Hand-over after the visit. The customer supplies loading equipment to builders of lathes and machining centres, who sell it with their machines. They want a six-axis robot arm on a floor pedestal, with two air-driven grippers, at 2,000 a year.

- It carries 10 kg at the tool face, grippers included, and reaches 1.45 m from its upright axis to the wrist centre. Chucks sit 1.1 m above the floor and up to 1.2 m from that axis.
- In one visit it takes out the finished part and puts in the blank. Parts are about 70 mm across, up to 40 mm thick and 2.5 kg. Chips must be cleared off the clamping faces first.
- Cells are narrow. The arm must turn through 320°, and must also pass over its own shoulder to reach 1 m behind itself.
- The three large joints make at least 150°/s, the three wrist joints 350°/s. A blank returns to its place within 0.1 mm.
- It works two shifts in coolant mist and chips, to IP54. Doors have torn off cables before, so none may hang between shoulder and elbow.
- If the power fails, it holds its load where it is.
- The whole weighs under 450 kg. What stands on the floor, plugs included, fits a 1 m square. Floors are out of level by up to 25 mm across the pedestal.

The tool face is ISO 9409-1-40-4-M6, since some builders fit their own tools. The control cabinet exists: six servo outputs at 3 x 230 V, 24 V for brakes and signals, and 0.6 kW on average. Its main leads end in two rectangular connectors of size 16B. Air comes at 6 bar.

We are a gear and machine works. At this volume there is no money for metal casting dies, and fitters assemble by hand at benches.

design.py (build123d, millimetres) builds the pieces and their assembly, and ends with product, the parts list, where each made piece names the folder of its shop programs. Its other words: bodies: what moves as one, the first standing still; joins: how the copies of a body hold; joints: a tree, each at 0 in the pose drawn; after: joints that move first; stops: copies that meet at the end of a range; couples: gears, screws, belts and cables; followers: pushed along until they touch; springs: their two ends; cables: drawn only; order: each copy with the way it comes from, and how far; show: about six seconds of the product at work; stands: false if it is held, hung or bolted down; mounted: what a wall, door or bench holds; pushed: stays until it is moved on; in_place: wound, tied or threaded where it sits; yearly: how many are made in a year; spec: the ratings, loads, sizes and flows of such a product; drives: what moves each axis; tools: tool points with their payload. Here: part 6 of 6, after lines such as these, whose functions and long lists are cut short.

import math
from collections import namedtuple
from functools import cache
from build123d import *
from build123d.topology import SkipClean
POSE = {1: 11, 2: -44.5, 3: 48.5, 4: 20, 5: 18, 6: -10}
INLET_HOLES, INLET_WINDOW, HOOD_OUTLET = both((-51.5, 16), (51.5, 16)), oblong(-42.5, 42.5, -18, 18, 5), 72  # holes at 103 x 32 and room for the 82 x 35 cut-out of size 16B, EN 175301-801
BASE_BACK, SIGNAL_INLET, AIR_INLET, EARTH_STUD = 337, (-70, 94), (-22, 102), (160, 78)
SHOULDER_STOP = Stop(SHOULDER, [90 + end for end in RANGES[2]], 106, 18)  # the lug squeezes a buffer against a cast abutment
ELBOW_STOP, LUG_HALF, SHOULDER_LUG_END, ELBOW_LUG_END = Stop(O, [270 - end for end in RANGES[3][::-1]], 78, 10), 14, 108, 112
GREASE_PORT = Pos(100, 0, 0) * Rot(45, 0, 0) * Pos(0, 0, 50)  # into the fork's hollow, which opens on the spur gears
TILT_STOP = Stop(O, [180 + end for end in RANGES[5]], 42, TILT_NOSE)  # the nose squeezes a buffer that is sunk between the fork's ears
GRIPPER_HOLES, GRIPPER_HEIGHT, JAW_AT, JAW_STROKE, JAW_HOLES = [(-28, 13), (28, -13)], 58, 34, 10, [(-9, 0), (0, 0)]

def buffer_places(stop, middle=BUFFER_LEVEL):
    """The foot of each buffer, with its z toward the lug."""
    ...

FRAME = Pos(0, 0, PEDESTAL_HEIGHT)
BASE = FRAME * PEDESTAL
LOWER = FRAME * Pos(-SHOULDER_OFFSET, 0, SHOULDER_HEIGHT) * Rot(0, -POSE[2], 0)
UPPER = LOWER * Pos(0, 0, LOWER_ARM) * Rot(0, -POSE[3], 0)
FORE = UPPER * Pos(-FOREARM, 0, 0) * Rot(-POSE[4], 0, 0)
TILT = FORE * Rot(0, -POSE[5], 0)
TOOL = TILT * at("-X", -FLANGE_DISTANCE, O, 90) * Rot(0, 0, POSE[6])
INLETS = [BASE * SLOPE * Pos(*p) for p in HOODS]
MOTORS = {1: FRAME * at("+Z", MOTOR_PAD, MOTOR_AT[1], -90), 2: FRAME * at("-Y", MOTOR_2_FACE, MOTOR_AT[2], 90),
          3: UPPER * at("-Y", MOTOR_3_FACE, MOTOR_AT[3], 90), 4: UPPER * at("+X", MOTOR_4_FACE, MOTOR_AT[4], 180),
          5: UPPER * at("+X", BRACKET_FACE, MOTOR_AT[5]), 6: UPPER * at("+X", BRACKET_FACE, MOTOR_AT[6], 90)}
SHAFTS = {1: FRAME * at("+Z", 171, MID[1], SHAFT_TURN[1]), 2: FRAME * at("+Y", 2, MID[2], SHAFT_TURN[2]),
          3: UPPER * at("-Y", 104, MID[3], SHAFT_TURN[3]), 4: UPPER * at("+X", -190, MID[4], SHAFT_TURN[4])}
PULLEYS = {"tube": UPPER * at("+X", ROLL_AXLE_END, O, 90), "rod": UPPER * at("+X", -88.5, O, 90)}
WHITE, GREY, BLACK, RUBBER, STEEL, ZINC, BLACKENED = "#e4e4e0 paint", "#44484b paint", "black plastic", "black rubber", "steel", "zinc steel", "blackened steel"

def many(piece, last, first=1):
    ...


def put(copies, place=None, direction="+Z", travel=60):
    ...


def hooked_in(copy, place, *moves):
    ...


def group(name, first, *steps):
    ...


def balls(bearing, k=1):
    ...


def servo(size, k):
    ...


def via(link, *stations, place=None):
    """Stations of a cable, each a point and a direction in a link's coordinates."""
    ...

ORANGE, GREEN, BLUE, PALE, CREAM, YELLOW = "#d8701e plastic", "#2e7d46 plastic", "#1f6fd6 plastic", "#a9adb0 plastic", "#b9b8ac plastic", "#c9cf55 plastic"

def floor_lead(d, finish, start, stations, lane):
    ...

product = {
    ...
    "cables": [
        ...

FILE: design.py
        floor_lead(12, BLACK, via("base", ((BASE_BACK + 26, *AIR_INLET), "+X")), [((483, -22, 7), (0.7, 0, -1))], 14),
        floor_lead(13, PALE, via("base", ((92, 0, HOOD_OUTLET), "+X"), place=INLETS[1]), [((462, 150, -30), (0.2, -0.5, -1))], 36),
        floor_lead(5, YELLOW, via("base", ((BASE_BACK + 6, *EARTH_STUD), "+X")), [((530, 110, 14), (1, -0.4, -0.6)), ((610, 60, -48), (0.15, -0.6, -1))], 24),
    ],
    # Screws go in with thread lock, and with thread sealant where they open into oil. Gear case lids, motor 4, the wrist, its covers and the option plate
    # lie on anaerobic flange sealant. Axes 1 to 4 run in oil, axis 1 filled to its dipstick. The wrist is greased, and shut by the flange's shaft seal
    # and the sealed tilt bearings. The flange's bearings slide in by hand, and a slotted plate behind the flange pushes its seal home by its closed back.
    "order": [
        group("pedestal", "Floor plate-1", put("Pedestal wall-1", BASE), put("Pedestal back-1", BASE), put("Pedestal top-1", BASE)),
        put("@pedestal"),
        *(group(f"leveller {k}", f"Levelling sleeve-{k}", put(f"Levelling lock nut-{k}", BASE, "-Z")) for k in (1, 2, 3, 4)),
        *(put(f"@leveller {k}", BASE) for k in (1, 2, 3, 4)), put(many("Anchor washer", 4), BASE), put(many("Anchor stud", 4), BASE, travel=100),
        put([*many("Floor screw", 8), "Foot pin-1", "Foot diamond pin-1"], BASE),
        # intermediate shafts and motors
        *(group(f"shaft {k}", f"{size} pinion shaft-{n}", *(put(key, SHAFTS[k], "+X") for key in keys), put(wheel, SHAFTS[k]), put(f"{size} preload spring-{n}", SHAFTS[k]), put(thrust, SHAFTS[k]))
          for k, (size, n, wheel, thrust, *keys) in enumerate((
              ("Main", 1, "Main intermediate wheel-1", "Main thrust ball-1"), ("Main", 2, "Main intermediate wheel-2", "Main thrust ball-2"),
              ("Elbow", 1, "Elbow intermediate wheel-1", "Arm thrust ball-1", "Elbow key-1"), ("Arm", 1, "Forearm intermediate wheel-1", "Arm thrust ball-2")), 1)),
        *(group(f"motor {k}", servo(size, n), put(output, MOTORS[k], "-Z"), put(f"{size} motor lid-{n}", MOTORS[k]), *(put(seal) | {"in_place": "opened"} for seal in seals))
          for k, (size, n, output, *seals) in enumerate((
            ("Main", 1, "Main motor pinion-1", "Main motor O-ring-1"), ("Main", 2, "Main motor pinion-2", "Main motor O-ring-2"), ("Elbow", 1, "Arm motor pinion-1", "Elbow motor O-ring-1"),
            ("Roll", 1, "Arm motor pinion-2", "Wrist motor O-ring-1"), ("Wrist", 1, "Long motor pulley-1"), ("Wrist", 2, "Short motor pulley-1")), 1)),
        # gearbox unit of axes 1 and 2
        group("axle 1", "Base axle-1", put("Axle pin-1", FRAME, "-Z"), put("Axle pin-2", FRAME),
              put("Main final wheel-1", FRAME, travel=110), put(many("Wheel screw", 10), FRAME), put("Base bearing cone-1", FRAME, "-Z", 80)),
        group("axle 2", "Shoulder axle-1", put(many("Axle pin", 4, 3), FRAME, "+Y"),
              put("Main final wheel-2", FRAME, "+Y", 120), put(many("Wheel screw", 20, 11), FRAME, "+Y"), put("Main bearing cone-2", FRAME, "-Y")),
        group("bottom plate", "Bottom plate-1", put(["Base seal-1", "Main needle bearing-1"], FRAME), put("Base shim-1", FRAME), put("Base bearing cup-1", FRAME),
              put(["Oil plug-2", "Sync pin-1"], FRAME, "-Z")),
        group("shoulder lid", "Shoulder lid-1", put(["Shoulder seal-1", "Main needle bearing-4"], FRAME, "-Y"), put("Shoulder shim-1", FRAME, "-Y"), put("Main bearing cup-3", FRAME, "-Y"),
              put(many("Oil plug", 4, 3), FRAME, "+Y"), *(put(f"Stop buffer-{k}", FRAME * place, travel=20) for k, place in enumerate(buffer_places(SHOULDER_STOP), 1))),
        group("train 1", "@bottom plate", put("@axle 1", FRAME, travel=80), put("@shaft 1", FRAME, travel=130), put("Main bearing cone-1", FRAME)),
        group("gearbox", "Frame-1", put(["Main seal-1", "Main needle bearing-2", "Frame dowel-1", "Frame diamond pin-1"], FRAME, "-Z", 120), put("Main bearing cup-1", FRAME, "-Z", 100),
              put("@train 1", FRAME, "-Z", 130), put(many("Bottom plate screw", 13), FRAME, "-Z"),
              put(["Main seal-2", "Main needle bearing-3", "Frame dowel-2", "Frame diamond pin-2"], FRAME, "+Y", 120), put("Main bearing cup-2", FRAME, "+Y", 100),
              put("@axle 2", FRAME, "+Y", 130), put("@shaft 2", FRAME, "+Y", 160),
              put("Main bearing cone-3", FRAME, "+Y"), put("@shoulder lid", FRAME, "+Y", 100), put(many("Shoulder lid screw", 13) + ["Lid adjusting screw-1"], FRAME, "+Y"),
              put("Adjuster nut-2", FRAME, "+Y"), put("Deck adjusting screw-1", FRAME), put(["Adjuster nut-1", "Filler plug-1"], FRAME), put("Oil plug-1", FRAME, "-Y"),
              put("Stop pawl-1", FRAME, "-Z"), put("Pawl screw-1", FRAME, "-Z"),
              put(many("Lead grommet", 2), FRAME, "-Y", 40),
              put(["Harness clamp-2", "Earth lug-3"], FRAME, "-Y"), put(["Harness screw-2", "Earth screw-3"], FRAME, "-Y")),
        # base with its electrics
        group("base", "Base-1", put(["Measurement board-1", "Backup battery-1", "Stop pin-1", "Brake release-1", "Harness clamp-1", "Branch clamp-1", "Earth lug-2"], BASE, travel=120),
              put(["Harness screw-1", "Harness screw-6", "Earth screw-2"], BASE, travel=120),
              put(many("Board screw", 8) + many("Battery screw", 2) + many("Brake release screw", 2), BASE, travel=130), put(["Power inlet-1", "User inlet-1"], INLETS[0]), put(many("Inlet screw", 8), INLETS[0]),
              put(["Signal connector-1", "Air inlet-1", "Earth lug-1", "Option plate-1"], BASE, "+X"), put(many("Option plate screw", 4) + ["Earth screw-1"], BASE, "+X"),
              put("Base gasket-1", BASE), put("Base lid-1", BASE), put(many("Base lid screw", 8) + many("Pin hole plug", 2), BASE)),
        group("foot", "@gearbox", put("@base", BASE, "-Z"), put(many("Base axle screw", 12), BASE, "-Z", 160), put("Base sealing cap-1", BASE, "-Z")),
        put("@foot", BASE), *(hooked_in(f"Foot {piece}-{k}", BASE, ("+Z", 70), (side, 160)) for k, side in enumerate(("-X", "-Y", "+Y"), 1) for piece in ("washer", "bolt")),
        # wrist
        group("flange", "Tool flange-1", put("Tool pin-1", TOOL), put("Flange seal-1", TOOL, "-Z"),
              put(balls("Flange", 2), TOOL, "-Z"), put(["Flange spacer-1", "Flange sleeve-1"], TOOL, "-Z"), put(balls("Flange", 1), TOOL, "-Z"),
              put("Flange shim-1", TOOL, "-Z"), put("Flange bevel wheel-1", TOOL, "-Z"), put("Flange end washer-1", TOOL, "-Z"), put("Flange end screw-1", TOOL, "-Z")),
        group("idler", "Idler trunnion-1", put(balls("Tilt", 2), FORE, "-Y"),
              put("Arm needle bearing-3", FORE, "+Y"), put("Idler shaft-1", FORE, "+Y"), put("Wrist wheel dowel-2", FORE, "+Y"), put("Flange bevel pinion-1", FORE, "-Y")),
        *(group(f"side shaft {k + 4}", f"Wrist bevel pinion-{k}", put(f"Pinion shim-{k}", FORE, "+X", 110), put(balls("Pinion", k), FORE, "+X", 110), put(f"Side spacer-{k}", FORE, "+X", 110),
                put(balls("Side", k), FORE, "+X"), put(f"Side gear-{k}", FORE, "+X")) for k in (1, 2)),
        group("idler cover", "Wrist cover-2", put(balls("Idler"), FORE, "-Y")),
        group("trunnion", "Drive trunnion-1", put(balls("Tilt", 1), FORE, "+Y"), put("Trunnion pin-1", FORE, "+Y"), put("Wrist wheel dowel-1", FORE, "-Y")),
        # Each trunnion brings its bearing, whose outer ring slides into the fork at 60 C. The anvil backs the tilt housing through the other, empty ear,
        # and for the idler it backs the drive trunnion: no force passes the balls.
        group("wrist", "Wrist fork-1", *(put(f"Stop buffer-{k}", FORE * place, travel=20) for k, place in enumerate(buffer_places(TILT_STOP, 0), 5)), put("Tilt housing-1", FORE, "-X", 90),
              put("@trunnion", FORE, "-Y"), put("Trunnion screw-1", FORE, "-Y"), put("Tilt shim-1", FORE, "+Y"), put("@idler", FORE, "+Y"),
              put("@flange", TOOL, travel=70), put("Nose screw-1", TILT, "-Z"), put("Nose screw-2", TILT),
              put("@side shaft 5", FORE, "+X", 110), put("@side shaft 6", FORE, "+X", 120), put("Grease plug-1", FORE * GREASE_PORT),
              *(put(copies, FORE, side) for k, side in ((1, "-Y"), (2, "+Y")) for copies in (
                  [f"Spacer screw-{k}", f"Wrist wheel shim-{k}"], f"Wrist bevel wheel-{k}", many("Wrist wheel screw", 5 * k, 5 * k - 4))),
              put("Idler shim-1", FORE, "+Y"), put("Wrist cover-1", FORE, "-Y"), put("@idler cover", FORE, "+Y"),
              put([*many("Wrist cover screw", 6), "Wrist cover plug-1"], FORE, "-Y"), put([*many("Wrist cover screw", 12, 7), "Wrist cover plug-2"], FORE, "+Y")),
        # upper arm
        group("axle 3", "Elbow axle-1", put("Axle pin-5", UPPER, "+Y"), put("Elbow final wheel-1", UPPER, "-Y", 90), put("Elbow bearing cone-1", UPPER, "+Y")),
        group("gear lid", "Gear lid-1", put(["Elbow seal-1", "Elbow needle bearing-1"], UPPER, "-Y"), put("Elbow shim-1", UPPER, "-Y"), put("Elbow bearing cup-1", UPPER, "-Y"),
              put(many("Arm oil plug", 2), UPPER, "+Y"), *(put(f"Stop buffer-{k}", UPPER * place, travel=20) for k, place in enumerate(buffer_places(ELBOW_STOP), 3))),
        group("train 3", "@gear lid", put("@axle 3", UPPER, "-Y", 70), put("@shaft 3", UPPER, "-Y", 100), put("Arm bearing cone-1", UPPER, "-Y")),
        group("front plate", "Front plate-1", put(["Roll seal-1", "Arm needle bearing-1"], UPPER, "+X"), put("Arm bearing cup-2", UPPER, "+X"), put(many("Arm oil plug", 4, 3), UPPER, "-X")),
        group("forearm", "Forearm tube-1", put("Arm diamond pin-4", FORE, "+X"), put("Forearm axle-1", FORE, "+X"), put(many("Forearm screw", 8), FORE, "+X"), put("@front plate", FORE, "+X", 110),
              put("Arm bearing cone-2", FORE, "+X", 100), put("Forearm final wheel-1", FORE, "+X", 80), put("@shaft 4", FORE, "+X", 90), put("Roll bearing cone-1", FORE, "+X"),
              put(["Arm dowel-3", "Arm diamond pin-3"], FORE, "-X")),
        group("tube", "Drive tube-1", put(balls("Tube", 1), FORE, "-X")),
        group("drive tube", "Tube gear-1", put("Rod needle bearing-1", FORE, "-X"), put("Rod needle bearing-2", FORE, "+X"), put(balls("Gear"), FORE, "+X"), put("@tube", FORE, "+X")),
        group("drive rod", "Drive rod-1", put("Rod gear-1", FORE, "-X")),
        *(group(f"{key} pulley", f"{key.title()} pulley-1", put(f"Pulley clamp screw-{k}", place, "+Y")) for k, (key, place) in enumerate(PULLEYS.items(), 1)),
        group("motor bracket", "Motor bracket-1", put("@motor 5", UPPER, "+X"), put("Nut plate-1", UPPER, "-X"), put(many("Wrist motor screw", 4), UPPER, "+X", 130)),
        group("harness plate", "Harness plate-1", put("Harness nut-1", UPPER, "+Y"), put("Harness grommet-1", UPPER, "-Y")),
        group("upper arm", "Elbow housing-1", put("Thrust disc-1", UPPER, "+Y", 80), put("Thrust disc-2", UPPER, "-X", 80),
              put(["Elbow inner seal-1", "Elbow needle bearing-2", "Arm dowel-1", "Arm diamond pin-1"], UPPER, "+Y", 80), put("Arm bearing cup-1", UPPER, "+Y", 80),
              put("@train 3", UPPER, "+Y", 90), put(many("Gear lid screw", 9), UPPER, "+Y"),
              put(["Roll inner seal-1", "Arm needle bearing-2", "Arm dowel-2", "Arm diamond pin-2"], UPPER, "-X", 80), put("Roll shim-1", UPPER, "-X", 70), put("Roll bearing cup-1", UPPER, "-X", 70),
              put("@forearm", UPPER, "-X", 90), put(many("Front plate screw", 7), UPPER, "-X", 25),
              hooked_in("@motor 4", UPPER, ("+X", 42), ("-Y", 130)), hooked_in(many("Roll motor screw", 4), UPPER, ("+X", 122), ("-Y", 110)),
              put("@drive tube", FORE, "-X", 420), hooked_in(balls("Tube", 2), UPPER, ("+X", 46), ("-Y", 110)), hooked_in("@tube pulley", UPPER, ("+X", 34.5), ("-Y", 130)),
              hooked_in(balls("Pulley"), UPPER, ("+X", 8), ("-Y", 110)), hooked_in("@rod pulley", UPPER, ("+X", 10.5), ("-Y", 130)),
              put("@drive rod", FORE, "-X", 440), put("Rod clip-1", UPPER, "-Y", 90),
              put("@harness plate", UPPER, "-Y", 110), put(many("Harness screw", 4, 3), UPPER, "-Y", 110), put("Earth lug-4", UPPER, "-Y", 110), put("Earth screw-4", UPPER, "-Y", 110),
              put("@motor bracket", UPPER, "-Y", 110), put(many("Motor bracket screw", 3), UPPER, "-Y", 120), put("Nut plate-2", UPPER, "-Y", 70),
              hooked_in("@motor 6", UPPER, ("+X", 30), ("-Y", 70)), hooked_in(many("Wrist motor screw", 8, 5), UPPER, ("+X", 120), ("-Y", 70)),
              {"put": ["Tilt belt-1"], "in_place": "wound"}, {"put": ["Flange belt-1"], "in_place": "wound"},  # endless: slipped on slack and tensioned in the slots
              put("@motor 3", UPPER, "-Y", 150), put(many("Elbow motor screw", 4), UPPER, "-Y", 160), put("@wrist", FORE, "-X"),
              *(hooked_in([f"Wrist screw-{k}", f"Wrist screw-{k + 2}"], FORE, ("-X", 90), (side, 60)) for k, side in ((1, "-Z"), (2, "+Z")))),
        # motor 2 brings the shoulder's brake before any arm hangs on it
        put("@motor 2", FRAME, "-Y", 100), put(many("Main motor screw", 8, 5), FRAME, "-Y", 220),
        put("Lower arm-1", LOWER, "+Y"), put("Shoulder pressure ring-1", LOWER, "+Y", 120), put([*many("Shoulder axle screw", 12), "Shoulder grommet-1"], LOWER, "+Y", 120),
        put("@upper arm", UPPER, "-Y"), put("Elbow pressure ring-1", LOWER, "+Y", 120), put([*many("Elbow axle screw", 9), "Elbow grommet-1"], LOWER, "+Y", 120),
        put(["Harness clamp-3", "Earth lug-5"], LOWER, "-Y", 80), put(["Harness screw-5", "Earth screw-5"], LOWER, "-Y", 80),
        put("Harness clamp-4", UPPER, "-Y", 110), put("Elbow clamp screw, thread lock-1", UPPER, "-Y", 110),
        put("Core plug-1", LOWER, "-Y"), put(["Shoulder sealing cap-1", "Elbow sealing cap-1"], LOWER, "+Y"),
        put("@motor 1", FRAME, travel=100), put(many("Main motor screw", 4), FRAME, travel=220),
        # plugs and covers
        put(["Power hood-1", "User hood-1"], INLETS[0]), put("Teardrop gasket-1", FRAME, "-Y"), put("Teardrop cover-1", FRAME, "-Y"), put([*many("Teardrop screw", 9), "Teardrop disc screw-1"], FRAME, "-Y"),
        put("Sponge strip-1", UPPER, "-Y", 100), put("Elbow gasket-1", UPPER, "-Y", 100), put("Elbow cover-1", UPPER, "-Y", 100),
        put(many("Elbow cover screw", 6) + many("Spare port screw", 2) + ["User plug-1", "Air elbow-1", "Blanking plug-1"], UPPER, "-Y"),
        # valves and grippers
        put("Valve plate-1", UPPER, "-Y"), put(many("Valve plate screw", 3) + ["Valve block-1"], UPPER, "-Y"), put(many("Valve block screw", 2), UPPER, "-Y"), put(many("Tube union", 5), UPPER, "-X"),
        put("Valve box-1", UPPER, "-Y"), put(many("Valve box screw", 2), UPPER, "-Y"),
        put("Tool adapter-1", TOOL), put("Gripper plate-1", TOOL), put(many("Tool screw", 4), TOOL), put("Blow nozzle-1", TOOL, "+X"),
        *(put([f"Gripper body-{k}", *many("Gripper jaw", 2 * k, 2 * k - 1)], TOOL) for k in (1, 2)), put(many("Gripper screw", 4), TOOL, travel=80),
        put(many("Finger", 4), TOOL), put(many("Finger screw", 8), TOOL),
    ],
    "show": [
        {"move": {"axis 1": 35, "axis 2": 80, "axis 3": -35, "axis 4": -20, "axis 5": 23, "axis 6": 45}, "seconds": 1.5},
        {"move": {f"jaw {k}": JAW_STROKE for k in (1, 2, 3, 4)}, "seconds": 0.4},
        {"move": {"axis 1": -20, "axis 2": 40, "axis 3": -50, "axis 4": 70, "axis 5": -60, "axis 6": 0}, "seconds": 1.2},
        {"move": {"axis 1": -150, "axis 2": 75, "axis 3": -60, "axis 4": 160, "axis 5": 0, "axis 6": -170}, "seconds": 1.5},
        {"move": {f"jaw {k}": 0 for k in (1, 2, 3, 4)}, "seconds": 0.4},
        {"move": {f"axis {k}": 0 for k in POSE}, "seconds": 1.5},
    ],
    "stands": False,
    "mounted": ["Floor plate-1", *many("Anchor stud", 4)],  # the anchors end at the floor
    "spec": {"grams": 385000, "watts": 600, "ip": 54},  # robot 250 kg; pedestal 130 kg, tooling 5 kg and the mean power are estimates
}
